Chemical and coating plants pull vacuum on dryers and reactors with pumps that let oil or water into the gas. The solvent they recover is then spoiled, and the sealing liquid becomes waste. They need a dry screw vacuum pump on a skid, complete with its motor, cooling and controls, that drops into an existing pump bay. It runs batch after batch on solvent and water vapour, with some liquid carried over. Each batch ends with a purge. When the pump stops, the line must stay under vacuum.

The bay is fixed. Six M12 anchors stand three a side, 1,473 x 622 mm overall. The suction pipe ends in an ASME 4 in class 150 flange on the centre line, 136 mm inside one end pair of anchors, with its joint 756 mm above the floor. The exhaust pipe ends in a 2½ in class 150 flange, 503 mm further along and 504 mm to one side, at 1,085 mm. Cooling water comes by 1/2 NPT and nitrogen at 0.5 bar by 1/4 NPT. The plant supplies the motor starter.

| Target or limit | Value |
|---|---|
| Pumping speed at 10 mbar | at least 650 m³/h |
| Lowest inlet pressure, warm | 0.05 mbar or less |
| Discharge gas (solvents crack above this) | 200 °C at most |
| Noise at 1 m | 85 dB(A) at most |
| Electrical feeder | 460 V, 3-phase, 60 Hz, 30 A |
| Cooling water | 25 L/min at most, 5 to 35 °C, up to 7 bar |
| Suction line resting on the inlet | 50 kg |
| Mass (the bay's hoist) | 1,000 kg at most |
| Overall width | 1,100 mm at most |
| Yearly volume | 50 |
| Works cost | aim 30,000 USD |

**Design reasoning**

**What the numbers ask for**

Gaps between dry rotors leak, so the screws must sweep well over 650 m³/h. I aim for 4.2 litres a turn: about 250 cm² of free section times a 170 mm inlet lead. At 3,500 rpm that is about 880 m³/h.

The hardest load cases are heat and power. With the inlet shut, the gas work is swept flow times atmospheric pressure: 0.245 m³/s x 101.3 kPa = 24.8 kW for a screw of constant lead. A 15 kW motor draws 23 A, so 24.8 kW would need about 38 A, and the feeder gives 30.

**Choices that the limits settle**

| Choice | Taken | Rejected, and why |
|---|---|---|
| Screw | lead falls from 170 to 80 mm, so gas work is 24.8 x 80 / 170 = 11.7 kW | constant lead: 38 A |
| Speed | two-pole motor, direct | four-pole: twice the rotor volume adds about 147 kg to 894 kg, over 1,000 |
| Axial bearing | at the discharge end | at the inlet end: 1.1 mm of growth would fall on the discharge gap |
| Inlet check valve | opened by its own weight | spring: even 1 mbar to open it is 20 times the lowest pressure asked for |
| Silencer, for the noise limit | upright beside the pump | lying sideways from the pump's flange, its 815 mm makes the skid 1,420 wide |
| Base | channel frame, about 72 kg | 25 mm plate, 224 kg: total 1,046 kg |

**Rotors that never touch**

Two single-thread screws run at 144 mm centres in 208.2 mm bores. Each is 568 mm long and makes five turns. The leads are 170, 120 and 80 mm. The middle length is half a turn, so the unbalance of the two lead changes largely cancels. Stepped pockets in the end faces balance the rest.

A rotor 150 K hotter than its housing grows 104 x 12e-6 x 150 = 0.19 mm in radius. The cold tip gap is therefore 0.35 mm at the discharge face and 0.30 mm along the inlet lead, measured over 0.05 mm coats.

The double-row 3310 bearings beside the discharge face hold the rotors axially. A ground shim sets the end gap there to 0.2 mm. Growth runs the other way: 660 mm x 12e-6 x 150 = 1.2 mm, into a 1.6 mm gap at the inlet end. The NU210 roller bearings there let the shafts slide.

Helical gears of 46 teeth, module 3, keep the rotors apart. Locking assemblies hold them, because a key would fix the angle that must be set with a feeler.

**Keeping the gas cool**

Water passes in series through the front plate, the casing jacket and the silencer jacket, so one flow of 20 L/min serves all three. About 11 kW warms it by 8 K.

Water alone is not enough; my estimate stays near or above 200 °C. So the last closed turn draws in air through a filter, a check valve and a 28 mm hole, 78 mm from the discharge face. With it I expect about 155 °C. A switch in the discharge neck stops the pump at 180 °C.

**Keeping oil out and vacuum in**

At the front, a metal bellows seal holds the oil and a PTFE lip faces the gas, with nitrogen between them. At the rear, triple lips, a vented room and a grease seal stand in line.

The inlet valve's PEEK disc weighs 0.63 N and has a face of 7,240 mm², so 0.9 mbar of back flow lifts it on to a PTFE seat when the pump stops. Disc and stem are one piece, because anything loose would fall into the rotors.

**Carrying the weight**

The motor hangs on a bell cast with the gear cover, so one spigot line aligns the coupling. A plate adapts its NEMA face to the bell. The rear feet stand under the inlet and take the suction line.

By the mass budget, the motor's overhang puts the centre of gravity about 50 mm ahead of the front foot bolts. The front cross plate therefore carries about 9 kN, and the rear bolts hold the pump down. With the silencer to one side, I allow 5 kN at each end of the plate. A foot presses at worst 205 mm from the rail: 1,025 N·m on 13,540 mm³, or 76 MPa.

**Materials and processes at 50 a year**

The cost aim decides the housings: coated ductile iron instead of solid stainless. Foam patterns avoid permanent tooling.

| Pieces | Material | Process | What it asks of the shape |
|---|---|---|---|
| Casing, plates, gear cover | ductile iron | foam-pattern casting, then machining | one oval section for all; covered windows into the water rooms |
| Rotors | ductile iron GJS-600 | cast, turned, five-axis milled, ground, coated | open thread, centred shaft ends |
| Timing gears | 31CrMoV9 | hobbed, nitrided, ground | undercut at the clamp's seat |
| Sleeves, slingers | stainless 420 | turned, hardened, ground | plain tracks |
| Valve disc, seat | PEEK, PTFE | turned | round throughout |
| Inlet spool, silencer | stainless 316 | laser, rolled, sawn, turned; TIG welded | baffles stand out between courses, for welding from outside |
| Skid | S235 | sawn, drilled, welded | stock channel and flat |
| Water-room covers | S235 | cut, milled | countersunk M8 |

Bought: motor, jaw coupling, bearings, seals, locking assemblies, valves, instruments, pipe fittings, terminal box and fasteners.

**Order of assembly**

1. Weld the skid, spool and silencer.
2. Mesh the rotors, fit the front plate, seals, shims and bearings, and check the end gap while it lies open.
3. Lower the casing over the upright rotors; add the rear plate, its seals and bearings.
4. Bolt the pump to the skid, time the gears, and fit the gear cover and drive seal.
5. Hang the motor and close the coupling guard.
6. Add the top covers and small fittings, then the inlet stack, water train, silencer and wiring.

**Check against the brief**

| Target | Verdict |
|---|---|
| 650 m³/h at 10 mbar | to be tested; estimate 735 |
| 0.05 mbar | to be tested; estimate 0.002 to 0.011 warm |
| 200 °C | to be tested; trip at 180 |
| Solvent vapour | missed for solvents that burn: the cooling air mixes with them in the pump |
| Liquid carried over, purge | to be tested; the discharge port drains the near rotor's root, and the silencer has a drain valve |
| 85 dB(A) | to be tested |
| Line stays under vacuum after a stop | to be tested; 0.9 mbar of back flow shuts the disc |
| 30 A feeder | met by the motor's rating, 23 A; shaft power to be tested |
| Water | 25 L/min: not held; 20 set at the globe valve with 4.5 bar becomes 20 x √(7 / 4.5) = 25 at 7 bar, and more if set at a lower pressure, so a flow regulator must be added. 5 to 35 °C: the heat run must cover both ends. 7 bar: to be tested; the top cover, the largest, works out at 95 MPa |
| 50 kg on the inlet | met: 0.24 MPa in the spool pipe, 76 MPa in a cross plate, 26 MPa in a side rail; S235 yields at 225 or more |
| 1,000 kg | met on the mass budget, 894 kg |
| 1,100 mm wide | met: 970, from terminal box to silencer |
| Anchors and flanges | met: anchors 1,473 x 622 mm; inlet 136 inside them, exhaust 503 along and 504 aside; joints at 756 and 1,085 mm; water 1/2 NPT, nitrogen 1/4 NPT |
| 30,000 USD | not costed; castings, rotors and bought units must be priced before release; served by coated iron, foam patterns, stock sections and bought units |

**Weak spots**

- Cold, the pump reaches only a few mbar, because the gaps are set for hot rotors.
- If a whole rotor reaches 180 °C, bow and fits leave about 0.02 mm at the tips where the inlet lead begins, and full water pressure can take that too. The inlet end must run cooler, which a heat run has to show; if it does not, those tips must be turned smaller before release. Every pump's gaps are checked with a feeler.
- With the inlet open to air, I estimate 14.7 kW on a 15 kW motor. Two per cent is too little on an estimate: should the test show more than 15 kW, the discharge port must open earlier.

The gravest, which bars release: the air filter suits only vapours that cannot burn, and many solvents do. Before release, exhaust gas led back through a water cooler must take the air's place on every pump. Still to be worked out are the cooler's size and its share of the water, a drain for the solvent that condenses in it, the room for it and its pipes, and, anew, the 155 °C. Nitrogen would take 35 g/s, roughly 100 m³/h, which the bay's 1/4 NPT at 0.5 bar cannot pass. The motor and switches have no explosion rating either; the buyer must say what the bay asks, and units so rated must be fitted. The model still has the air filter, and lacks the exhaust gas return, its water cooler and the water's flow regulator.

design.py (build123d, millimetres) builds the pieces and their assembly, and ends with product, the parts list, where each made piece names the folder of its shop programs. Its other words: bodies: what moves as one, the first standing still; joins: how the copies of a body hold; joints: a tree, each at 0 in the pose drawn; holds_by: the pair that keeps a setting, or hand, or load; stops: copies that meet at the end of a range; couples: gears, screws, belts and cables; order: each copy with the way it comes from, and how far; show: about six seconds of the product at work; yearly: how many are made in a year; spec: the ratings, loads, sizes and flows of such a product; drives: what moves each axis; tools: tool points with their payload; harnesses: wires and cables with their ends, holds and runs, cut to length; fills: oil, gas, sand, potting or vacuum in a vessel, not drawn; tolerances: datums, sizes and fits that matter, by piece. Part 1 of 6:

FILE: design.py
"""Dry screw vacuum pump skid: 750 m3/h at 3,500 rpm, 15 kW, water-cooled.

x runs from the skid's motor end to its inlet end. "Front" is the motor and discharge end.
"""
import math
from collections import namedtuple
from functools import cache
from itertools import pairwise

from build123d import *


UP, DOWN, NEAR, FAR, FRONT, REAR = (0, 0, 1), (0, 0, -1), (0, -1, 0), (0, 1, 0), (-1, 0, 0), (1, 0, 0)
SIDES = (-1, 1)
CUT = Mode.SUBTRACT

# Threads and fasteners
NPT_14, NPT_12, NPT_34 = 13.7, 21.3, 26.7  # ASME B1.20.1, on the pipework: 1/4, 1/2 and 3/4 in
R_14, R_12, R_114 = 13.16, 20.96, 41.91  # ISO 7-1, R in Rp, the ports of pump and silencer: 1/4, 1/2 and 1 1/4 in
FILLER_THREAD = 30  # M30 x 1.5
UNC_12 = 12.7  # 1/2-13 UNC
PITCH = {4: 0.7, 5: 0.8, 6: 1, 8: 1.25, 10: 1.5, 12: 1.75, 14: 2, 16: 2, UNC_12: 1.954,
         NPT_14: 1.411, NPT_12: 1.814, NPT_34: 1.814, R_14: 1.337, R_12: 1.814, R_114: 2.309, FILLER_THREAD: 1.5}
TAP_DRILL = {R_14: 11.5, R_12: 18.75, R_114: 39.5}
DRILL_POINT = 0.3  # its height in diameters
CLEAR = {4: 4.5, 5: 5.5, 6: 6.6, 8: 9, 10: 11, 12: 13.5, UNC_12: 13.5, 14: 15.5, 16: 17.5}
HEX_FLATS = {5: 8, 6: 10, 12: 18, UNC_12: 19.05, 14: 21, 16: 24}
HEX_HEAD = {12: 7.5, UNC_12: 7.9, 16: 10}
NUT_HEIGHT = {5: 4.7, 6: 5.2, 14: 12.8, 16: 14.8}
PLUG_L, PLUG_TAPPED, PLUG_COLLAR = 9, 12, (19, 5)
WASHER = {14: (15, 28, 2.5), 16: (17, 30, 3)}  # bore, outside, thickness
SPRING_WASHER = {10: (10.2, 18.1, 2.2)}  # DIN 127 B, under the screws beside the gears
CAP_HEAD = {5: (8.5, 4), 8: (13, 6), 10: (16, 8), 12: (18, 10)}  # head, key
SUNK_HEAD = {8: (17.92, 5)}  # head, key
DOWEL_D, DOWEL_L = 12, 24
DOWEL_SLOT_L = 14  # at each joint the near dowel stands in a hole and the far one in a slot that points at it
JOINT_STUD_L, INLET_STUD_L, STUD_ENGAGE = 165, 160, 1.5  # a stud enters the casing by so many diameters
EYE_TAP = (16, 30.5, 34)  # thread, tapped and drilled depth
SLIP, PRESS, SEAL_PRESS = 0.04, 0.015, 0.1  # play of a spigot; interference of a k5 bearing seat and of an ISO 6194 seal's case
CORD, GROOVE_W, GROOVE_DEEP = 4, 5.2, 3.1  # face O-rings, squeezed 22%
GASKET_T, GASKET_GAP = 2, 1.6  # flat gaskets, free and squeezed
LEAD_IN, EDGE = 1, 0.5  # chamfers where a fit begins, and on other machined edges
UNDERCUT = (2.5, 0.3, 0.8)  # DIN 509 E where a ground seat ends: width, depth, radius
RELIEF = {R_12: (3.15, 18.4), FILLER_THREAD: (3.15, 27.7)}  # width and diameter of the groove behind a thread

# Skid
SKID_L, SKID_W = 1727, 660
RAIL_H, RAIL_W, RAIL_T = 100, 40, 6  # stock channel, whose flanges do not taper
ANCHOR_SPAN_X, ANCHOR_SPAN_Y, ANCHOR_D = 1473, 622, 14
CROSS_W, CROSS_T, CROSS_X = 130, 25, (1058.5, 1511)  # stock flat bar
FOOT_BOLT_Y, FOOT_BOLT_OFF = 174, 8
FOOT_BOLT_X = (CROSS_X[0] - FOOT_BOLT_OFF, CROSS_X[1] + FOOT_BOLT_OFF)
POST_X, POST_W, POST_T, POST_TOP = 285, 40, 10, 597

# Pump stations
AXIS_Z, CENTRES = 339, 144
HALF = CENTRES / 2
MOTOR_X, BELL_X, GEAR_X, FRONT_X, REAR_X = 513, 533, 895, 1000, 1570  # the joint faces
INLET_X, INLET_TOP = 1464, 756

# The section that casing, plates and gear cover share
SHELL_R, RIDGE_R, BOLT_R, BOLT_ANGLES = 150, 22, 141, (90, 35, -18, -90)
SHELL_BLEND, BLEND, CAST_R, PAD_R = 60, 14, 8, 3  # cast radii beside the long ridges, the rear flange's lugs, bosses and low pads
JOINT_SEAL_R, GEAR_SEAL_R = 112, 118
PLATE_SCREW_R, PLATE_SCREW_ANGLE, PLATE_SCREW_L, PLATE_SCREW_SEAT = 134, 78, 110, (20, 13)  # M12; they hold the front plate while the gear cover is off
PAD_Z = 180  # machined pads, above and below the axis

ROTOR_R = 104
ROOT_R = CENTRES - ROTOR_R
LEADS = ((80, 230), (120, 60), (170, 278))  # lead and length, from the discharge end; the two changes of lead lie half a turn apart and balance each other
ROTOR_L = sum(length for _, length in LEADS)
BORE_D, BORE_LEAD_IN = 208.2, 1.5
BORE_POSITION, DOWEL_POSITION = 0.05, 0.07  # the zones for the axes of rotor bores and bearing seats, and of reamed dowel holes
COAT = 0.05  # on each face of the gas side; pieces are drawn bare
TIP_GAPS = (0.35, 0.3)  # cold, over the coats, at the discharge face and along the inlet lead; a rotor at 180 C takes up 0.2, its bow 0.03 and the fits 0.05
TAPER_L = ROTOR_L - LEADS[-1][1]
TIP_RADII = [BORE_D / 2 - 2 * COAT - gap for gap in TIP_GAPS]
RADIAL_RELIEF, FLANK_RELIEF = 0.15 + COAT, 0.6  # mm, degrees; crest to root is 0.45 at the discharge end, and 0.18 when hot
END_GAP = 0.2 + 2 * COAT
HEAVY_SIDE = 271  # the tooth's angle at the discharge face
BALANCE_D, BALANCE_R, BALANCE_BORES, BALANCE_STEP = 50, 71, 4, 30
BALANCE_POCKETS = {1: ((46, 19.2), (39.8, 34)), -1: ((44.5, 18), (41.3, 36.9))}  # by hand of screw, at discharge and inlet: wrap and depth of the first bore
ROTOR_X = FRONT_X + END_GAP
JOURNAL_D, GEAR_SEAT_D, OUTBOARD_D, SEAL_SHAFT_D, SHAFT_END_D = 50, 45, 40, 38, 35
SLEEVE_D, THROAT_D, LIP_SEAL_D = 60, 61, 80
SLEEVE_CORD, SLEEVE_RECESS_D, SLEEVE_RECESS_L = 2, 53.1, 2.8  # the O-ring under each sleeve is squeezed 22%
LOCK_NUT_D, LOCK_NUT_FACE_D, LOCK_NUT_L, LOCK_NUT_PITCH, LOCK_NUT_SLOT = 70, 61, 11, 1.5, (6, 2.5)  # DIN 981 KM10
TAB_WASHER_D, TAB_WASHER_T, TAB_W, TABS, TAB_ANGLE, TAB_SLOT = 74, 1.25, 5.8, 13, 25, (7, 2.4)  # DIN 5406 MB10, and its slot in the shaft
CENTRE_TAP = (12, 28)  # in each shaft end, for the grinder's centre, a lifting eye and a puller
PUMP_KEY, MOTOR_KEY = (10, 8, 40, 5), (9.53, 9.53, 40, 5.3)  # wide, high, long, depth of the seat

# Front bearings, seals and gears
FRONT_LIP_X, FRONT_LIP_L = 980, 10
SEAT_X, SEAT_D, SEAT_L, SEAT_PLAY = 960, 86, 8, 0.1
SEAT_CORD, SEAT_GROOVE_W, SEAT_GROOVE_DEEP, SEAT_RING, DRIVE_SEAT_RING = 2, 2.7, 1.6, 82, 52
BELLOWS_D, BELLOWS_HUB_L, BELLOWS_WEB, BELLOWS_ROOM_D = 76, 7, 10, 94
FIXED_X, FIXED_D, FIXED_L = 930, 110, 44.4  # bearing 3310: its rear face
FIXED_PRESS = 0.01  # of the C4 play, about 0.03, this seat takes up 0.007, and an inner ring 20 K warmer than the outer 0.02; the lock nut clamps the ring
SHIM_T = 1.2  # ground at assembly to set END_GAP
BELLOWS_L = SEAT_X - FIXED_X - SHIM_T
HOLDER_D, HOLDER_LIP, HOLDER_FLANGE_D, HOLDER_CIRCLE, HOLDER_FLAT = 122, 5, 176, 150, 71.5
RETAINER_X, RETAINER_T, FIXED_SHOULDER_D = FIXED_X - FIXED_L, 7.5, 98
RETAINER_NIP = 0.2  # the outer ring stands proud of its holder, so the retainer clamps it with 8 kN against 2.8 kN of gas thrust
OIL_CUP, OIL_FEED = (20, 20), (8, 90)  # diameter and depth: a cup catches the oil that the gears throw up, and a drilling runs it on to each seal's seat
OIL_FEED_R, OIL_FEED_ANGLE, OIL_FEED_SLOPE = 112, 122, 45
WEIR_D, WEIR_GAP = 62, 1.5  # the holder's lip dams a pool that covers the seal's faces at their lowest; it spills through the bearing to the sump
HOLDER_JACK = 10  # threads for the screws that draw holder and bearing, to reach shim and seal
GEAR_SHOULDER_X, GEAR_HUB_D, GEAR_HUB_L, GEAR_FACE = 869, 70, 7, 36
# The flanks run at 26 m/s: they are hobbed, nitrided, and then ground
GEAR_MODULE, GEAR_TEETH, GEAR_BACKLASH = 3, 46, 0.25  # warmth, clamps, fits and run-out take up 0.17 of the backlash
GEAR_HELIX = math.degrees(math.acos(GEAR_MODULE * GEAR_TEETH / CENTRES))
GEAR_FRONT_X = GEAR_SHOULDER_X - GEAR_HUB_L - GEAR_FACE
CLAMP_D, CLAMP_L = 75, 24
OUTBOARD_X, OUTBOARD_BORE, OUTBOARD_L, OUTBOARD_FLOAT = 764, 80, 18, 0.5  # bearing 6208; its outer ring floats both ways
CIRCLIP_T, CIRCLIP_GROOVE, CIRCLIP_LAND = 1.75, (1.85, 37.5), 4  # DIN 471 40: the groove's width and diameter, and the shaft beyond it
CIRCLIP_FORM = (4.4, 6, 5, 5.6, 2.5)  # width at the back, height and width of the lugs, gap, plier holes
SEAL_COVER_X, SEAL_COVER_D, SEAL_COVER_T, SEAL_COVER_CIRCLE, SEAL_COVER_RING = 750, 126, 28, 108, 84
DRIVE_SEAL_D, DRIVE_SEAL_L, DRIVE_SEAT_D, DRIVE_SEAT_L, BACKING_T = 54, 30, 56, 9, 5  # mechanical seal for the 38 shaft; its seat is EN 12756
DRIVE_SEAL_X = OUTBOARD_X - CIRCLIP_T - BACKING_T - DRIVE_SEAL_L
DRIVE_SEAL_GRIP = 1.5  # the rubber bellows is moulded this much under the shaft
SEAL_ROOM_D, SEAL_HUB_D, SEAL_HUB_L = 64, 78, 36
# A trough over the outboard bearing catches splash; the oil runs through boss and cover on to the seal's faces, and back through the bearing
TROUGH_X, TROUGH_L, TROUGH_W, TROUGH_Z, TROUGH_WALL = 793, 30, 44, (51, 76), 8
DUCT_Z, DUCT_D, DUCT_RING, DRIP_X, DRIP_PLUG = 55, 6.5, 7, 730, (6, 5)
COUPLING_D, HUB_L, COUPLING_GAP, JAW_PLAY, SPIDER_EYE = 95, 50, 26, 3, 46

# Rear bearings and seals
ROLLER_D, ROLLER_L, ROLLERS, ROLLER_RACE_D, ROLLER_RIB_D = 11, 12, 16, 59.5, 78
BALLS, CAGE_T, CAGE_RIM, RACE_PLAY = {1: 8, 2: 12}, 2, 1.2, 0.05  # balls to a row, in bearings of one row and of two
REAR_LIP_X, REAR_LIP_L, REAR_LIPS = 1576, 20, (-1, -1, 1)  # two lips face the process and one the vented room
GREASE_SEAL_L, GREASE_LIPS, GREASE_SEAL_STOP_D = 8, (-1, 1), 72  # it lies against a shoulder, and shuts the bearing off from the vented room
SLINGER_D, SLINGER_T, SLINGER_L = 78, 3, 18
FLOAT_X, FLOAT_D, FLOAT_L = 1616, 90, 20  # bearing NU210 C3: its inner ring runs warmer than its outer
REAR_HOLDER_D, REAR_HOLDER_T, REAR_HOLDER_LIP, FLOAT_SHOULDER_D = 100, 10, 13, 82
# Grease goes from the cup through the cover's duct, round a gallery and along a flute to a room behind the bearing; its only way out is through the rollers
GREASE_DUCT, GREASE_GALLERY, GREASE_ROOM_L = (4, 8), (100, 2.5), 3  # diameter and depth
GREASE_FLUTE_D, GREASE_FLUTE_R = 10, 42.5
REAR_PURGE_X, REAR_PURGE_Z, REAR_RING = 1601, 94, 110

# Casing, from its front face
CASING_L = REAR_X - FRONT_X
LINER_R, WATER_R, JACKET_FROM, JACKET_TO = 118, 138, 14, 368
JACKET_RIBS_X, JACKET_RIB_T, JACKET_RIB_ANGLE = (112, 198, 284), 10, 90  # they tie liner to shell and turn the water
JACKET_L, JACKET_END_R = 386, 36
RIB_R, RIB_FLOOR_R, RIB_PITCH, RIB_GROOVE, RIB_SPINE, RIB_EDGE, RIB_COVE = 138, 123, 40, 24, 14, 5, 8
CASING_FLANGE_T = 32
FOOT_Y, FOOT_T, FOOT_EDGE, LEG_T, LEG_COVE, WEB_T, WEB_COVE = 218, 24, 4, 18, 24, 16, 10
FEET = ((12, 120, 85, 200, -70, 20), (568, 456, 103, 146, -80, 12))  # toe, heel, y of the legs, y and z of the web's top, cove under the web
INLET_BOSS_D, INLET_BOSS_H, INLET_BORE, GAUGE_PORT_Y, GAUGE_PORT_Z, GAUGE_PAD_W = 210, 80, 102, 110, 159, 34
SUCTION_W, SUCTION_Z, SUCTION_CORNER = 170, 132, 30  # the pocket that spreads the inlet over both rotors
EYES_X, BOSS_D, BOSS_H = (19, 309), 36, 45
STUD_BOSS_D, STUD_BOSS_L = 32, 48  # round studs and dowels in the water room
OUTLET_AT = (333, 100)
OVAL_PAD, NAME_PAD, FAR_PAD = (66, 57, 80, 46, 223), (173, -1, 110, 42, 238), (194, -1, 242, 42, 238)  # x, z, long, high, face's y
# Cooling air: under vacuum the last closed turn draws about 35 g/s through a filter and a check valve on the far side
AIR_X, AIR_Y, AIR_BORE, AIR_BOSS_D, AIR_SLEEVE_D = 78, 250, 28, 60, 44  # the sleeve crosses the water room
AIR_ENGAGE, AIR_TAPPED, AIR_PIPE_BORE, AIR_FITTING_D, AIR_FLATS = 17, 20, 32, 56, 50
AIR_ELBOW_ARMS, AIR_VALVE_L, AIR_FILTER = (43, 45), 70, (90, 110)
AIR_ROOM, AIR_GUIDE_L, AIR_DISC, AIR_STEM_D, AIR_LIFT = (48, 14, 44), 16, (36, 4), 6, 10  # the valve's room: diameter, floor and seat
TRANSFER_R, TRANSFER_ANGLES, TRANSFER_D, TRANSFER_RING = 132, (-42, -66), 14, 16
BLEED_Y, BLEED_D = -36, 8  # a third way, at the top, lets the air out of the front plate's water room into the jacket
DRAINS = ((977, -192, 228), (1338, -187, 218))  # mouths of the two jacket drains

# Covers; x is the middle's, and screws are counted along a side
Cover = namedtuple("Cover", "x length width thick screws window panels", defaults=[()])
TOP_COVER = Cover(1154, 228, 232, 10, 4, (180, 184), ((172, 178), (100, 100)))
BOTTOM_COVER = Cover(1220, 160, 160, 10, 3, (112, 112))
PLATE_COVER = Cover(944, 86, 96, 10, 2, (38, 72), ((44, 52),))
DISCHARGE_BLANK = Cover(947, 96, 96, 20, 2, (34, 52))
COVER_RIM, COVER_EDGE = 24, 1.5
PANEL_LINE_W, PANEL_LINE_DEEP, PANEL_CORNER, PANEL_EDGE = 3, 0.6, 4, 0.3
BLANK_RING = 70

# Front and rear plates
PLATE_T = FRONT_X - GEAR_X
PLATE_WALL, PLATE_HUB_R, PLATE_SCREW_BOSS_D = 12, 88, 27
POCKET_FLOOR = -27  # the water room's far side, over the discharge passage
CHANNEL_T, CHANNEL_Z = 14, (-110, -70)  # water between the sump's wall and the discharge passage
# The discharge port opens round the far rotor, early enough for 13.5 kW of gas work at an open inlet, and ends under the near one
PORT_RADII, PORT_ANGLES, PORT_DEEP, PORT_WALL = (56, 100), ((-90, -20), (-160, 45)), 52, 10
PORT_TAIL, PORT_TAIL_DEEP = (42, 72, -70, -10), 5  # radii and angles: it lets the last gas and liquid out at the near rotor's root
DISCHARGE_Z, DISCHARGE_FACE_Y, DISCHARGE_BORE = 252, 272, 56
JOINT_FLANGE_D, JOINT_FLANGE_T, JOINT_CIRCLE, JOINT_RING = 140, 20, 110, 80
TRIP_Y, TRIP_BOSS_D, TRIP_BOSS_H, TRIP_BODY, TRIP_PROBE = 230, 26, 46, (16, 32), (8, 36)  # the temperature switch in the discharge neck
PURGE_X, PURGE_ANGLE, PURGE_R, PURGE_BOSS_D = 973, 56, 156, 32
# Nitrogen, 5 to 20 L/min at 0.5 bar, enters the far port, fills the rooms behind both front lips, and leaves under the lips
PURGE_ADAPTER, PURGE_BORE = (19, 18), 6  # across flats, and high
LINK_X, LINK_W, LINK_H, LINK_WALL = 975, 8, 39, 8  # a cored slot joins the two rooms down to their floors
SEAL_DRAIN_Y, SEAL_DRAIN_Z, SEAL_DRAIN_BOSS_D = -86.5, -167, 26  # their drain, between a stud and a screw
WATER_PORT_X, WATER_PORT_Y, WATER_PORT_Z, WATER_BOSS_D = 925, 149, 483, 38
SIDE_PAD = (-23, 36, 235)  # z, high, face's y
REAR_FLANGE_T, REAR_BOSS_L = 12, 64
GUSSET_ANGLE, GUSSET_T, GUSSET_R, GUSSET_L = 60, 12, 138, 52
SPOT_FACE_D, SPOT_FACE_DEEP = 22, 1
GREASE_COVER_X, GREASE_COVER_T, GREASE_DOME, GREASE_DOME_D = REAR_X + REAR_BOSS_L + REAR_HOLDER_T, 12, 24, 120
GREASE_CONE = 30  # the slope of the dome, which has a grease cup above and a relief plug below
GREASE_THREAD, GREASE_PITCH, GREASE_TAPPED, GREASE_DRILLED, GREASE_ENGAGE = 10, 1, 9, 11, 7  # M10 x 1
GREASE_RELIEF, WASHER_ROOM_Z, NUT_ROOM = (6, 24), 3, (74, 14)  # diameter and depth

# Gear cover with its motor bell
GEAR_FLANGE_T, TUB_L, TUB_R, TUB_NOSE_R, TUB_WALL = 17, 138, 119, 114, 16
BELL_R, BELL_WALL, BELL_RIB_T = 98, 16, 14
BELL_D, BELL_T, BELL_SPIGOT, BELL_SPIGOT_L, BELL_CIRCLE = 350, 22, 250, 5, 300  # IEC 60072 FF300
BELL_EYE_X = 570
MOTOR_PLATE_T, MOTOR_PLATE_BORE = BELL_X - MOTOR_X, 130
BEARING_BOSS_L, MOTOR_SCREW_ROOM = 40, (26, 14)
JACK_R, JACK_ANGLE = 135, 62
FILLER_AT, FILLER_D, FILLER_H, OIL_PAD_Z, OIL_PAD_W = (790, 34), 38, 32, 124, 38
CAP_D, CAP_H, BREATHER_OFF = 44, 9, 7.5
FILLER_BORE, CAP_BORE, CAP_CROWN, BREATHER_THREAD = 13, 22, 7, 6
CAP_RING = (30.3, 36, GASKET_T)  # bore, outside, thickness
OIL_PLUG_X, OIL_PLUG_Y = 842, 32
LEVEL_X, LEVEL_Y, LEVEL_Z = 800, 205, 288
LEVEL_W, LEVEL_H, LEVEL_T, LEVEL_SCREWS = 64, 100, 10, (48, 84)
LEVEL_WINDOW, LEVEL_HOLES, LEVEL_COUNTERBORE = (27, 68), 50, (10, 5)
LEVEL_GLASS, GLASS_CORNER, CUSHION_T, CUSHION_GAP = (36, 76, 4), 6, 1, 0.8
SCALE_T, SCALE_TICKS, TICK_L = 1, (-11, 0, 11), 20  # ticks for least, right and most oil
OIL_DRAIN_X, OIL_DRAIN_Z = 843, 259
SUMP_PLUG_X = 852  # at the sump's lowest place
GUARD_X, GUARD_L, GUARD_T, GUARD_ANGLES = 655, 164, 1.5, (189, 249)
GUARD_HOLE_D, GUARD_PITCH, GUARD_COLUMNS, GUARD_ROWS, GUARD_ROW_ANGLE = 6, 11, 12, 11, 4

# Motor, from its NEMA 256TC face
PILOT_D, PILOT_L, C_FACE_CIRCLE, MOTOR_SHAFT_D, MOTOR_SHAFT_L = 215.9, 6, 184.2, 41.28, 95
FRAME_R, FIN_R, FIN_T, FRAME_FROM, FRAME_TO = 132, 163, 6, -385, -100
TOP_FINS, SIDE_FINS, FIN_RAMP = (0, 27, 54, 81), (0, 29, 58, 87), 28
FIN_BOSS_D, FIN_BOSS_PITCH = 13, 52
FOOT_BOSS_D, FOOT_BOSS_AT = 26, (-366, -98, -124)
RATING_X, RATING_L, RATING_T, RATING_ANGLES, RIVET_ANGLES, RIVET_HEAD = -185, 78, 0.8, (82, 118), (90, 116), (6, 2)
MOTOR_PADS = ((-240, 0, 268, 76, 146), (-248, 0, 80, 76, 172), (-258, -78, 200, 24, 141))  # x, z, long, high, face's y
END_BELL_R, C_FACE_R, FAN_BELL_L, FAN_HUB_R = 140, 118, 20, 60
TIE_CIRCLE, TIE_D, TIE_NUT, TIE_LUG_D, TIE_LUG_L, TIE_TIP = 300, 9.5, (14, 8), 24, 24, 25
COWL_R, COWL_FLAT, COWL_FROM, COWL_NOSE_R, COWL_T, COWL_SEAT = 160, 154, -503, 50, 2, -468
FAN_X, FAN_D, FAN_T, FAN_BLADES, FAN_BLADE = -431, 200, 5, 7, (98, 4, 40)
GRILLE_RADII, GRILLE_SLOT, GRILLE_BAR = (38, 54, 70, 86, 102), 8, 12
STATOR_R, STATOR_BORE_R, STATOR_FROM, STATOR_TO = 120, 66, -325, -155
SLOTS, SLOT_D, SLOT_CIRCLE, WINDING_HEAD, AIR_GAP, END_RING = 24, 15, 166, 48, 0.8, (84, 126, 18)
MOTOR_BEARINGS, MOTOR_BEARING = (-415, -45), (45, 100, 25)  # bearings 6309
BOX_X, BOX_Z, BOX_W, BOX_H, BOX_BACK, BOX_FRONT = -248, 4, 114, 154, -172, -260
BOX_SHOULDER, BOX_EDGE, BOX_SCOOP = 34, 8, 26
BOX_WALL, BOARD_T, STUD_NUT, LUG_T = 3, 12, 5.2, 1.2
MOTOR_EYE_X, MOTOR_EYE_Z = -247, 180

# Inlet stack
STACK_D, STACK_CIRCLE, STACK_STUDS, STACK_RING = 210, 175, 8, 132  # JIS B2220 10K 100A
CARRIER_T, CHECK_H, CHECK_D, SPOOL_FLANGE_T = 28, 58, 156, 24
CARRIER_Z = AXIS_Z + PAD_Z
CHECK_Z = CARRIER_Z + CARRIER_T
SPOOL_Z = CHECK_Z + CHECK_H
CHECK_RIM, CHECK_WAIST = 10, (7, 2, 4)  # the waist's depth, the slant of its flanks, and its corners
CHECK_ROOM_D, CHECK_SEAT_D, CHECK_SEAT_Z = 122, 86, 46
# The disc lies open by its own weight, so the inlet has no pressure to overcome; when the pump stops, 1 mbar of back flow lifts it on to a PTFE seat
SOFT_SEAT_D, SOFT_SEAT_T, SOFT_SEAT_LIP, SOFT_SEAT_BARB = 100, 4, (2, 1.5), (2, 0.6)  # lip and barb: wide and high
DISC_D, DISC_RIM_T, DISC_HUB_T = 96, 4, 9
DISC_COLLAR_D, DISC_STEM_D, DISC_LIFT = 16, 9.6, 20  # the stem has room for the warm bush
CARRIER_SPOKES, CARRIER_SPIGOT, CARRIER_PLAY = 3, 3, 0.15
GUIDE_BORE, GUIDE_D, GUIDE_HEAD_D, GUIDE_HEAD_T, GUIDE_L = 10, 16, 36, 5, CARRIER_T + CARRIER_SPIGOT
BARB, BARB_L, BARB_PLAY, BARB_SLIT, BARB_ARM = 0.4, 4, 0.2, 4, 15
GUIDE_Z, DISC_Z = CHECK_Z + CARRIER_SPIGOT, CHECK_Z + CHECK_SEAT_Z - SOFT_SEAT_LIP[1] - DISC_LIFT
INLET_PIPE_D, INLET_PIPE_T = 114.3, 6
INLET_FLANGE = (228.6, 24, 190.5, 8, 135, 157.2)  # ASME B16.5 4 in class 150: outside, thick, circle, holes, hub, raised face
FLANGE_HOLE, FLANGE_HUB_L, RAISED_FACE_H = 19, 8, 1.6
WELD_PLAY, SOCKET_PLAY = 1.8, 0.3  # on the diameter: round raw pipe, as ASME B16.5 bores its flanges, and in rolled shells; of a turned socket in a milled hole
WELD_SETBACK, PIPE_LEDGE = 6, 2  # a ledge in each slip-on flange stops its pipe for the weld
SPOOL_PIPE_L = INLET_TOP - SPOOL_Z - 2 * WELD_SETBACK

# Silencer
SILENCER_X, SILENCER_Y, SILENCER_Z, SILENCER_H, DISCHARGE_TOP = 961, 504, 158, 815, 1085
SILENCER_D, SHELL_T, HEAD_T, JACKET_EDGE_R, JACKET_RING_BORE = 267, 4, 8, 4, 180
VESSEL_D = 219
NECK_D, NECK_T = 76.1, 3.6
DISCHARGE_FLANGE = (177.8, 22.4, 139.7, 4, 90, 104.8)  # ASME B16.5 2 1/2 in class 150
# The vessel is a stack of courses: the baffles lie between them and stand out, the heads lie on its ends, and all are welded from outside
COURSE_H, BAFFLES, BAFFLE_D, HEAD_D = 176, 3, VESSEL_D + 12, VESSEL_D - 3
BAFFLE_T, CHOKE_L, CHOKE_OFF, WEEP_D, WEEP_OFF = 4, 120, 55, 8, 80
SOCKET_D, SOCKET_L = 30, 32
WATER_IN_Z, WATER_OUT_Z, NECK_PORT_Z = 195, 945, 1016
INLET_NECK_L = 136

# Water train
TRAIN_Y, TRAIN_Z = 281, 561
PIPE_BORE, ENGAGE, PORT_L, PORT_TAPPED = 15.7, 12, 13, 15
FITTING_ARM, FITTING_D, FITTING_BAND, BAND_L = 30, 29, 34, 8
INLET_VALVE_X, STRAINER_X, GAUGE_X, SOLENOID_X, SWITCH_X, GLOBE_X, UNION_X, THERMO_X = 72, 158, 383, 452, 570, 684, 743, 831
VALVE_L, STRAINER_L, SOLENOID_L, SWITCH_L, GLOBE_L, UNION_L = 55, 88, 70, 88, 62, 48
BIG_ARM, BUSH_H, GAUGE_BUSH_H = 38, 12, 9
BALL_D, BALL_BORE, VALVE_NECK, LEVER_H, LEVER_L, LEVER_W, GRIP_FROM = 24, 14, 22, 38, 94, 13, 27
BALL_FLATS, BALL_NECK_D, BALL_STEM_D, LEVER_STOPS = 26, 15, 8, (55, 195)
STRAINER_D, STRAINER_BAND, STRAINER_ROOT, STRAINER_ANGLE, STRAINER_LEG, STRAINER_CAP, STRAINER_PLUG = 31, (40, 18), -16, 36, (29, 56), (27, 9), (14, 12)
UNION_FLATS, UNION_NUT = 28, (38, 22)
SOLENOID_FLATS, SOLENOID_BOWL, BONNET, BONNET_Z, BONNET_CIRCLE, CORE_TUBE_D, COIL_HUB_D = 28, (42, 17), (56, 50, 8), (8, 19), 54, 14, 26
GLOBE_FLATS, GLOBE_BALL_D, GLOBE_BONNET, GLOBE_GLAND, GLOBE_STEM_D = 27, 38, (23, 20, 7), (15, 36, 8), 7  # bonnet and gland nut: flats, z, height
VALVE_SEAT_Z, VALVE_DISC_D, PLUNGER_D, SCREEN_D = 1, 16, 10, 22
COIL, COIL_Z, COIL_TURN = (46, 40, 42), 34, 115
SWITCH_W, SWITCH_H, SWITCH_DIAL_D, SWITCH_DIAL_H, SWITCH_BOX_H = 62, 30, 70, 16, 24
CLOSE_NIPPLE, SHORT_NIPPLE, LONG_NIPPLE, ADAPTER_HEX = 28, 38, 63, 7
COCK_L, GAUGE_D, GAUGE_RISE, THERMO_D, THERMO_RISE = 50, 63, 50, 50, 28
GLOBE_LIFT, GLOBE_PITCH, PLUNGER_LIFT = 8, 2, 8
U_BOLT_SPAN, U_BOLT_LEG = NPT_12 + 6, 30
DIAL_SUNK, DIAL_T, WINDOW_T, GAUGE_FACE, WHEEL_D, WHEEL_Z, PLUNGER_L = 5.5, 2, 1.5, 17, 52, 58, 50
TUBE_D, TUBE_T, TUBE_BEND, TUBE_RISE, TUBE_STOP = 12, 1, 32, 28, 18  # stock tube
TUBE_NUT, TUBE_GRIP = {10: 19, 12: 22}, 23  # compression fittings: across flats, and the tube's length in them

# Control wiring behind the post
POST_BACK = TRAIN_Y + NPT_12 / 2 + POST_T
JUNCTION_Z, JUNCTION_W, JUNCTION_H, JUNCTION_D, JUNCTION_LID = 272, 160, 120, 55, 15
JUNCTION_SCREWS, JUNCTION_ENTRY_Y = 70, 20
STRIP_X, STRIP_Z, STRIP_PITCH, STRIP_H, WAYS = 28, -10, 8, 24, 9
WAY_BODY, WAY_BORE, WAY_SCREWS = (4.8, 4.8, 22), 3.5, 14
MOTOR_GLAND, SUPPLY_GLAND, FIELD_GLAND = (25, 30, 13.4), (20, 24, 8.9), (12, 15, 5.1)  # thread, flats, cable
GLAND_H, GLAND_THREAD_L, GLAND_NUT_T, GLAND_PLAY, COIL_HUB_L = 18, 9, 5, 0.3, 16
SUPPLY_ENTRY_X, FIELD_ENTRY_PITCH = -48, 26  # each cable has its own gland, in the box's underside
CLIP_Z, CLIP_D, CLIP_W, CLIP_T, CLIP_LINER, CLIP_GAP, CLIP_SCREW, CLIP_END = 405, 10, 12, 0.8, 1.5, 0.2, 13, 19  # DIN 3016
EARTH_Z, BOND_Z, BOND_BOSS_D, BOND_BOSS_Y = 175, TRAIN_Z - 5, 12, 28
LOCK_WASHER = {5: (5.3, 10, 0.6), 8: (8.4, 15, 0.8)}  # DIN 6798 A
EARTH_CLIP_D, EARTH_CLIP_Z = 6, EARTH_Z - 32
RAIL_CLIP_D, RAIL_CLIPS_X, RAIL_CLIP_Y, WELD_STUD = 5, (420, 590, 760), 303, (10, 6.5, 1)  # ISO 13918 PT M5: length, and its flange
LINER_WRAP = {CLIP_D: 283, EARTH_CLIP_D: 270, RAIL_CLIP_D: 265}  # degrees
CLIP_RISE = {d: d / 2 + CLIP_LINER + CLIP_T for d in LINER_WRAP}


# ---------------------------------------------------------------- features

def at(origin, way=UP, turn=0):
    """A place whose z points along way, turned about it."""
    across = FAR if abs(way[0]) > 0.5 else REAR
    return Plane(origin, x_dir=across, z_dir=way).location * Rot(0, 0, turn)


def polar(r, angle):
    return r * math.cos(math.radians(angle)), r * math.sin(math.radians(angle))


def bolt_circle(d, n):
    """Places that straddle the centre lines."""
    return [polar(d / 2, (k + 0.5) * 360 / n) for k in range(n)]


def beside_rotor(side, r, angle):
    """y and z at r from one rotor's axis; the angle rises from the outward level."""
    y, z = polar(r, angle)
    return side * (HALF + y), z


def rounds(places, way, d, length, mode=Mode.ADD):
    with Locations(*[at(place, way) for place in places]):
        Cylinder(d / 2, length, align=(Align.CENTER, Align.CENTER, Align.MIN), mode=mode)


def drill(places, way, d, depth):
    rounds(places, way, d, depth, CUT)


def plain_hole(d, depth):
    return Solid.make_cylinder(d / 2, depth)


def tapped_hole(d, depth, drilled=None):
    return plain_hole(d, depth).fuse(plain_hole(core_size(d), core_depth(d, depth, drilled)))


def pointed_hole(d, depth):
    return plain_hole(d, depth).fuse(Solid.make_cone(d / 2, 0, DRILL_POINT * d, Plane.XY.offset(depth)))


def slotted_hole(width, depth):
    return Solid.extrude(slot(DOWEL_SLOT_L, width).face(), (0, 0, depth))


def hole_mouth(d, size):
    return Solid.make_cone(d / 2 + size, d / 2, size)


def tap(places, way, d, depth, drilled=None):
    cut_holes({"tapped": [(places, way, d, depth, drilled)]})


def through(d, thick):
    """Thread, tapped depth and drilled depth of a hole that is tapped right through."""
    return d, thick + 2.5 * PITCH[d], thick + 4 * PITCH[d]


def cut_holes(table):
    """A hole table, cut as one feature; each row gives places, way, diameter and depth."""
    forms = {"tapped": tapped_hole, "pointed": pointed_hole, "slotted": slotted_hole, "led in": hole_mouth}
    add([at(place, way) * forms.get(kind, plain_hole)(*sizes) for kind, rows in table.items() for places, way, *sizes in rows for place in places], mode=CUT)


def core_size(d):
    return TAP_DRILL.get(d, d - PITCH[d])


def core_depth(d, tapped, drilled=None):
    """The core hole runs on for three pitches unless its depth is given."""
    return drilled or tapped + 3 * PITCH[d]


def lead_in(places, way, d, size):
    """A chamfer of 45 degrees at the mouths of holes."""
    cut_holes({"led in": [(places, way, d, size)]})


def countersink(places, way, d):
    lead_in(places, way, d, (SUNK_HEAD[d][0] - d) / 2)


def disc(d, z0, z1, mode=Mode.ADD):
    rounds([(0, 0, z0)], UP, d, z1 - z0, mode)


def barrel(d, x0, x1, y=0, mode=Mode.ADD):
    rounds([(x0, y, 0)], REAR, d, x1 - x0, mode)


def block(xs, ys, zs, mode=Mode.ADD):
    with Locations(tuple(sum(span) / 2 for span in (xs, ys, zs))):
        Box(*(abs(b - a) for a, b in (xs, ys, zs)), mode=mode)


def raised(sketch, place, way, height, mode=Mode.ADD, turn=0):
    extrude(at(place, way, turn) * sketch, height, dir=way, mode=mode)


def prism(sketch, x0, x1, mode=Mode.ADD):
    """A section in y and z, drawn along x."""
    raised(sketch, (x0, 0, 0), REAR, x1 - x0, mode)


def outline(*corners):
    """A polygon; a third number rounds that corner."""
    with BuildSketch() as sketch:
        with BuildLine():
            Polyline(*[corner[:2] for corner in corners], close=True)
        make_face()
        for u, v, radius in (corner for corner in corners if len(corner) == 3):
            fillet(sketch.vertices().sort_by_distance((u, v, 0))[0], radius)
    return sketch.sketch


def turned(*corners, mode=Mode.ADD):
    """A profile in r and z, revolved about z."""
    revolve(Plane.XZ * outline(*corners), Axis.Z, mode=mode)


def turned_along(*corners, mode=Mode.ADD):
    """A profile in x and r, revolved about x."""
    revolve(outline(*corners), Axis.X, mode=mode)


def ground_seat(d, mouth, floor):
    """A bore about z with a lead-in at its mouth and an undercut at its floor."""
    (width, deep, corner), r, way = UNDERCUT, d / 2, math.copysign(1, floor - mouth)
    turned((0, mouth), (r + LEAD_IN, mouth), (r, mouth + way * LEAD_IN), (r, floor - way * width), (r + deep, floor - way * (width - 4 * deep)),
           (r + deep, floor, corner), (0, floor), mode=CUT)


def hexagon(flats):
    with BuildSketch() as sketch:
        RegularPolygon(flats / 2, 6, major_radius=False)
    return sketch.sketch


def pad(length, width, radius):
    with BuildSketch() as sketch:
        RectangleRounded(length, width, radius)
    return sketch.sketch


def slot(length, width):
    with BuildSketch() as sketch:
        SlotOverall(length, width)
    return sketch.sketch


def oval(r):
    """All that lies within r of the line between the rotors' axes."""
    return slot(CENTRES + 2 * r, 2 * r)


def sector(r0, r1, a0, a1, corner=0):
    with BuildSketch() as sketch:
        with BuildLine():
            inner, outer = CenterArc((0, 0), r0, a0, a1 - a0), CenterArc((0, 0), r1, a0, a1 - a0)
            Line(inner @ 0, outer @ 0)
            Line(inner @ 1, outer @ 1)
        make_face()
        if corner:
            fillet(sketch.vertices(), corner)
    return sketch.sketch


def edges_at(part, axis, value):
    """The edges that lie in one plane across an axis (0, 1 or 2)."""
    return ShapeList(e for e in part.edges() if all(abs(tuple(e @ t)[axis] - value) < 1e-4 for t in (0, 0.3, 0.7)))


def faces_on(part, place, out):
    """The flat faces that look this way from the plane through a place."""
    plane = Plane(place, z_dir=out)
    return [face for face in part.faces().filter_by(plane) if face.normal_at().dot(Vector(out)) > 0 and plane.contains(face.center(), 1e-4)]


def break_rims(part, seats):
    """A chamfer round cut faces, each given by a point and the way out."""
    chamfer([edge for seat in seats for face in faces_on(part, *seat) for edge in face.outer_wire().edges()], EDGE)


def blend(part, radius):
    """A cast radius where the last feature meets the body."""
    fillet(part.edges(Select.NEW), radius)


def ring_groove(place, way, bore):
    """The groove for a round O-ring of this bore."""
    with BuildSketch(mode=Mode.PRIVATE) as groove:
        Circle((bore + CORD + GROOVE_W) / 2)
        Circle((bore + CORD - GROOVE_W) / 2, mode=CUT)
    raised(groove.sketch, place, way, GROOVE_DEEP, CUT)


def oval_groove(x, way, r):
    with BuildSketch(mode=Mode.PRIVATE) as groove:
        add(oval(r + GROOVE_W / 2))
        add(oval(r - GROOVE_W / 2), mode=CUT)
    raised(groove.sketch, (x, 0, 0), way, GROOVE_DEEP, CUT)


def on_face(x, places):
    return [(x, y, z) for y, z in places]


def on_level(z, places):
    return [(x, y, z) for x, y in places]


SHAFTS = [(side * HALF, 0) for side in SIDES]
JOINT_BOLTS = [beside_rotor(side, BOLT_R, angle) for side in SIDES for angle in BOLT_ANGLES]
DOWELS = [beside_rotor(side, BOLT_R, 0) for side in SIDES]
NEAR_DOWEL, FAR_DOWEL = DOWELS
DOWEL_SLOT_W, DOWEL_ROOM = DOWEL_D + SLIP, DOWEL_L / 2 + 1
PLATE_SCREWS = [beside_rotor(side, PLATE_SCREW_R, k * PLATE_SCREW_ANGLE) for side in SIDES for k in SIDES]
TRANSFERS = [beside_rotor(-1, TRANSFER_R, angle) for angle in TRANSFER_ANGLES]
BLEED = (BLEED_Y, TRANSFER_R)
HOLDER_SCREWS = [(side * HALF + y, z) for side in SIDES for y, z in bolt_circle(HOLDER_CIRCLE, 4)]
LEVEL_CORNERS = [(a * LEVEL_SCREWS[0] / 2, b * LEVEL_SCREWS[1] / 2) for a in SIDES for b in SIDES]
GUARD_SCREWS = [(side * (GUARD_L / 2 - 7), angle) for side in SIDES for angle in (GUARD_ANGLES[0] + 14, GUARD_ANGLES[1] - 6)]


# ---------------------------------------------------------------- skid

ANCHOR_HOLES = [(k * ANCHOR_SPAN_X / 2, (ANCHOR_SPAN_Y - SKID_W) / 2 + RAIL_W, 0) for k in (-1, 0, 1)]
END_RAIL_L = SKID_W - 2 * RAIL_W
SIDE_RAIL_RIMS, END_RAIL_RIMS = ([((side * length / 2, 0, 0), (side, 0, 0)) for side in SIDES] for length in (SKID_L, END_RAIL_L))
CROSS_RIMS, POST_RIMS = [((0, side * SKID_W / 2, 0), (0, side, 0)) for side in SIDES], [((0, 0, POST_TOP - RAIL_H), UP)]
FOOT_HOLES = [(-FOOT_BOLT_OFF, side * FOOT_BOLT_Y, 0) for side in SIDES]
U_BOLT_HOLES = [(0, 0, TRAIN_Z - RAIL_H + side * U_BOLT_SPAN / 2) for side in SIDES]
POST_TAPS = {5: [*[(CLIP_SCREW, 0, z - RAIL_H) for z in (EARTH_CLIP_Z, CLIP_Z, BOND_Z)], *[(0, 0, JUNCTION_Z - RAIL_H + side * JUNCTION_SCREWS / 2) for side in SIDES]],
             8: [(0, 0, EARTH_Z - RAIL_H)]}


def channel():
    """The back lies on u = 0 and the flanges point to +u."""
    return outline((0, 0), (RAIL_W, 0), (RAIL_W, RAIL_T), (RAIL_T, RAIL_T), (RAIL_T, RAIL_H - RAIL_T),
                   (RAIL_W, RAIL_H - RAIL_T), (RAIL_W, RAIL_H), (0, RAIL_H))


def sawn_channel(length):
    with BuildPart() as rail:
        prism(channel(), -length / 2, length / 2)
    return rail.part


def make_side_rail():
    with BuildPart() as rail:
        add(sawn_channel(SKID_L))
        break_rims(rail, SIDE_RAIL_RIMS)
        drill(ANCHOR_HOLES, UP, ANCHOR_D, RAIL_T)
    return rail.part


def make_end_rail():
    with BuildPart() as rail:
        add(sawn_channel(END_RAIL_L))
        break_rims(rail, END_RAIL_RIMS)
    return rail.part


def make_cross_plate():
    with BuildPart() as plate:
        block((-CROSS_W / 2, CROSS_W / 2), (-SKID_W / 2, SKID_W / 2), (0, CROSS_T))
        break_rims(plate, CROSS_RIMS)
        drill(FOOT_HOLES, UP, 16, CROSS_T)  # tapped
    return plate.part


def make_post():
    with BuildPart() as post:
        block((-POST_W / 2, POST_W / 2), (0, POST_T), (0, POST_TOP - RAIL_H))
        break_rims(post, POST_RIMS)
        drill(U_BOLT_HOLES, FAR, CLEAR[6], POST_T)
        for thread, places in POST_TAPS.items():
            drill(places, FAR, thread, POST_T)
    return post.part


# ---------------------------------------------------------------- housings

@cache
def housing_section(cove=SHELL_BLEND):
    """An oval with a ridge along each line of bolts, flat on top, below and at the sides."""
    with BuildSketch() as section:
        add(oval(SHELL_R))
        with Locations((0, BOLT_R), (0, -BOLT_R)):
            SlotCenterToCenter(CENTRES, 2 * RIDGE_R)
        for side in SIDES:
            upper, dowel, lower = (Vector(beside_rotor(side, BOLT_R, angle)) for angle in (BOLT_ANGLES[1], 0, BOLT_ANGLES[2]))
            SlotCenterPoint(upper - (0, RIDGE_R), upper, 2 * RIDGE_R)
            SlotCenterPoint((dowel + lower) / 2, lower, 2 * RIDGE_R)
        fillet([v for v in section.vertices() if abs(math.hypot(abs(v.X) - HALF, v.Y) - SHELL_R) < 0.01], cove)
    return section.sketch

def side_pads(x0, x1):
    """An upright flat on each side ridge."""
    z, high, face = SIDE_PAD
    for side in SIDES:
        raised(pad(high, high, PAD_R), (x0, side * (face - high / 2), z), REAR, x1 - x0)


def cover_screws(cover):
    last = cover.screws - 1
    return [((i / last - 0.5) * (cover.length - COVER_RIM), (j / last - 0.5) * (cover.width - COVER_RIM))
            for i in range(cover.screws) for j in range(cover.screws) if {i, j} & {0, last}]


def cover_window(cover):
    return pad(*cover.window, 10)


def cover_seat(cover, x0, side, deep):
    """The raised seat of a cover on top of (1) or under (-1) a housing whose origin is at x0."""
    raised(pad(cover.length, cover.width, 6), (cover.x - x0, 0, side * PAD_Z), (0, 0, -side), deep)


def cover_taps(cover, x0, side):
    return [(cover.x - x0 + x, y, side * PAD_Z) for x, y in cover_screws(cover)], (0, 0, -side), 8, 17


def jacket_body():
    """The ridged outside of the water jacket, rounded off toward the inlet."""
    with BuildPart() as body:
        prism(oval(BOLT_R + RIDGE_R + 3), 0, JACKET_L)
        fillet(edges_at(body, 0, JACKET_L), JACKET_END_R)
        prism(housing_section(), 0, JACKET_L, Mode.INTERSECT)
        fillet([e for e in body.edges() if all(JACKET_L - JACKET_END_R < v.X < JACKET_L - 0.01 for v in e.vertices())], BLEND)
    return body.part


def ribbed_body():
    """The dry inlet end: four grooves above and four below a level spine, and the flange for the rear plate."""
    start = JACKET_L - JACKET_END_R
    with BuildPart() as flange:
        prism(housing_section(BLEND), CASING_L - CASING_FLANGE_T, CASING_L)
        fillet(edges_at(flange, 0, CASING_L - CASING_FLANGE_T), PAD_R)
    with BuildPart() as body:
        prism(oval(RIB_R), start, CASING_L)
        with BuildSketch(Plane.XZ):
            with Locations((INLET_X - FRONT_X - 2, 0)):
                with GridLocations(RIB_PITCH, 2 * RIB_R + RIB_SPINE, 4, 2):
                    SlotOverall(2 * RIB_R, RIB_GROOVE, rotation=90)
        extrude(amount=HALF + SHELL_R, both=True, mode=CUT)
        fillet([e for e in body.edges(Select.NEW) if start + 1 < e.center().X < CASING_L - 1], RIB_EDGE)
        prism(oval(RIB_FLOOR_R), start, CASING_L)
        blend(body, RIB_COVE)
        add(flange.part)
        blend(body, PAD_R)
    return body.part


def jacket_core():
    """The casing's water room, with the two windows that carry it in the mould"""
    with BuildPart() as core:
        prism(oval(WATER_R), JACKET_FROM, JACKET_TO)
        prism(oval(LINER_R), JACKET_FROM, JACKET_TO, CUT)
        fillet(edges_at(core, 0, JACKET_FROM) + edges_at(core, 0, JACKET_TO), 6)
        drill(on_face(0, JOINT_BOLTS + DOWELS), REAR, STUD_BOSS_D, STUD_BOSS_L)
        drill(on_face(0, PLATE_SCREWS), REAR, STUD_BOSS_D + 4, STUD_BOSS_L)
        drill([AIR_PORT], NEAR, AIR_SLEEVE_D, AIR_Y - HALF)
        for x in JACKET_RIBS_X:
            for side in SIDES:
                rib = sector(LINER_R - 1, WATER_R + 1, -JACKET_RIB_ANGLE, JACKET_RIB_ANGLE)
                raised(rib, (x - JACKET_RIB_T / 2, side * HALF, 0), REAR, JACKET_RIB_T, CUT, 90 - 90 * side)
        for cover, side in ((TOP_COVER, 1), (BOTTOM_COVER, -1)):
            raised(cover_window(cover), (cover.x - FRONT_X, 0, side * PAD_Z), (0, 0, -side), PAD_Z - WATER_R + 8)
    return core.part


def suction_core():
    with BuildPart() as core:
        raised(slot(SUCTION_W, INLET_BORE + 2 * PAD_R), (INLET_X - FRONT_X, 0, 0), UP, SUCTION_Z, turn=90)
        fillet(edges_at(core, 2, SUCTION_Z), SUCTION_CORNER)
    return core.part


SOLE = RAIL_H + CROSS_T - AXIS_Z
CASING_INLET = (INLET_X - FRONT_X, 0, PAD_Z)
CASING_DRAIN = (DRAINS[1][0] - FRONT_X, DRAINS[1][1], DRAINS[1][2] - AXIS_Z)
GAUGE_PORT = (INLET_X - FRONT_X, -GAUGE_PORT_Y, GAUGE_PORT_Z)
AIR_PORT = (AIR_X, AIR_Y, 0)
CASING_EYES, CASING_OUTLET = [(x, 0, PAD_Z) for x in EYES_X], (*OUTLET_AT, PAD_Z)
FOOT_BOLTS = [(x - FRONT_X, side * FOOT_BOLT_Y) for x in FOOT_BOLT_X for side in SIDES]
CASING_RIMS = [((0, 0, PAD_Z), UP)]
CASING_HOLES = {
    "bored": [(on_face(0, SHAFTS), REAR, BORE_D, CASING_L), ([CASING_INLET], DOWN, INLET_BORE, PAD_Z),
              (on_face(0, TRANSFERS), REAR, TRANSFER_D, JACKET_FROM + 8)],
    "reamed": [(on_face(0, DOWELS), REAR, DOWEL_D, DOWEL_L / 2), (on_face(CASING_L, DOWELS), FRONT, DOWEL_D, DOWEL_L / 2)],
    "tapped": [(on_face(0, JOINT_BOLTS), REAR, 14, 25), (on_face(0, PLATE_SCREWS), REAR, 12, 22), (on_face(CASING_L, JOINT_BOLTS), FRONT, 12, 22),
               ([(INLET_X - FRONT_X + x, y, PAD_Z) for x, y in bolt_circle(STACK_CIRCLE, STACK_STUDS)], DOWN, 16, 27),
               ([GAUGE_PORT], FAR, R_14, PLUG_TAPPED, 65), ([CASING_OUTLET], DOWN, R_12, PORT_TAPPED, 54), ([CASING_DRAIN], FAR, R_12, PORT_TAPPED, 72),
               cover_taps(TOP_COVER, FRONT_X, 1), cover_taps(BOTTOM_COVER, FRONT_X, -1), (CASING_EYES, DOWN, *EYE_TAP), ([AIR_PORT], NEAR, R_114, AIR_TAPPED)],
    "drilled": [(on_level(SOLE, FOOT_BOLTS), UP, CLEAR[16], FOOT_T), ([(0, *BLEED)], REAR, BLEED_D, JACKET_FROM + 8)],
    "counterbored": [([AIR_PORT], NEAR, AIR_BORE, AIR_Y - HALF - ROTOR_R + 6)],
    "led in": [(on_face(0, DOWELS), REAR, DOWEL_D, EDGE), (on_face(CASING_L, DOWELS), FRONT, DOWEL_D, EDGE), ([CASING_INLET], DOWN, INLET_BORE, LEAD_IN),
               (on_face(0, SHAFTS), REAR, BORE_D, BORE_LEAD_IN), (on_face(CASING_L, SHAFTS), FRONT, BORE_D, BORE_LEAD_IN)]}


def foot_pair(toe, heel, leg_y, web_y, web_z, cove):
    """Two soles on their legs, and the web that joins them at the heel."""
    top, face, (start, end) = SOLE + FOOT_T, heel + math.copysign(WEB_T, toe - heel), sorted((toe, heel))
    with BuildPart() as feet:
        prism(outline((-FOOT_Y, SOLE), (FOOT_Y, SOLE), (FOOT_Y, top, SHELL_BLEND), (web_y, web_z), (-web_y, web_z), (-FOOT_Y, top, SHELL_BLEND)), start, end)
        extrude(Plane.XZ * outline((toe, top), (face, top, cove), (face, 0), (toe, 0)), FOOT_Y, both=True, mode=CUT)
        for side in SIDES:
            inner, outer, bolt = side * leg_y, side * (leg_y + LEG_T), side * FOOT_BOLT_Y
            prism(outline((inner, SOLE), (bolt, SOLE), (bolt, top), (outer, top, LEG_COVE), (outer, web_z), (inner, web_z)), start, end)
        block((toe, face), (-leg_y, leg_y), (SOLE, 0), CUT)
        raised(pad(2 * leg_y, 2 * FOOT_T, BLEND), (start, 0, SOLE), REAR, end - start, CUT)
        rims = [e for e in feet.edges().filter_by_position(Axis.Z, SOLE + 1, web_z - 1) if abs(e.center().Y) > leg_y + 1 or abs(e.center().X - toe) < 1]
        fillet([e for e in rims if not e.is_interior], FOOT_EDGE)
        corners = [e for e in feet.edges().filter_by_position(Axis.X, face - cove + 1, face + cove - 1) if leg_y + 1 < abs(e.center().Y) < leg_y + LEG_T + LEG_COVE - 1]
        fillet([e for e in corners if e.is_interior], WEB_COVE)
        prism(oval(ROTOR_R), start, end, CUT)
    return feet.part


def inlet_boss():
    with BuildPart() as boss:
        rounds([CASING_INLET], DOWN, INLET_BOSS_D, PAD_Z)
        raised(slot(INLET_BOSS_H + GAUGE_PAD_W, GAUGE_PAD_W), (*GAUGE_PORT[:2], GAUGE_PORT_Z - INLET_BOSS_H / 2), FAR, 20, turn=90)
        blend(boss, PAD_R)
        split(bisect_by=Plane.XY.offset(PAD_Z - INLET_BOSS_H))
    return boss.part


def top_pad():
    """The top cover's seat, with a ridge under the eye bolts and another to the water outlet."""
    middle, (x, y) = TOP_COVER.x - FRONT_X, OUTLET_AT
    with BuildSketch() as top:
        add(Pos(middle, 0) * pad(TOP_COVER.length, TOP_COVER.width, 6))
        Rectangle(INLET_X - FRONT_X, BOSS_D, align=(Align.MIN, Align.CENTER))
        SlotCenterPoint(((x + middle) / 2, y), (x, y), TOP_COVER.width - 2 * y)
        fillet([v for v in top.vertices() if abs(abs(v.X - middle) - TOP_COVER.length / 2) < 0.01 and abs(v.Y) < y], WEB_COVE)
    return top.sketch


def casing_casting():
    with BuildPart() as casing:
        add(jacket_body())
        add(inlet_boss())
        blend(casing, CAST_R)
        add(foot_pair(*FEET[0]))
        blend(casing, CAST_R)
        raised(top_pad(), (0, 0, PAD_Z - BOSS_H), UP, BOSS_H)
        blend(casing, CAST_R)
        cover_seat(BOTTOM_COVER, FRONT_X, -1, 40)
        blend(casing, CAST_R)
        raised(slot(*OVAL_PAD[2:4]), (OVAL_PAD[0], -OVAL_PAD[4], OVAL_PAD[1]), FAR, 25)
        blend(casing, PAD_R)
        fillet(edges_at(casing, 1, -OVAL_PAD[4]), 2)
        for side, (x, z, long, high, face) in zip(SIDES, (NAME_PAD, FAR_PAD)):
            raised(pad(long, high, 4), (x, side * face, z), (0, -side, 0), 22)
            fillet(edges_at(casing, 1, side * face), 2)
        rounds([AIR_PORT], NEAR, AIR_BOSS_D, BOSS_H)
        fillet(edges_at(casing, 1, AIR_Y), 2)
        rounds([CASING_DRAIN], FAR, BOSS_D, 2 * BOSS_H)
        blend(casing, CAST_R)
        add(ribbed_body())
        add(foot_pair(*FEET[1]))
        add([jacket_core(), suction_core()], mode=CUT)
    return casing.part


def make_casing():
    with BuildPart() as casing:
        add(casing_casting())
        break_rims(casing, CASING_RIMS)
        cut_holes(CASING_HOLES)
        ring_groove(CASING_INLET, DOWN, STACK_RING)
        oval_groove(0, REAR, JOINT_SEAL_R)
        oval_groove(CASING_L, FRONT, JOINT_SEAL_R)
    return casing.part
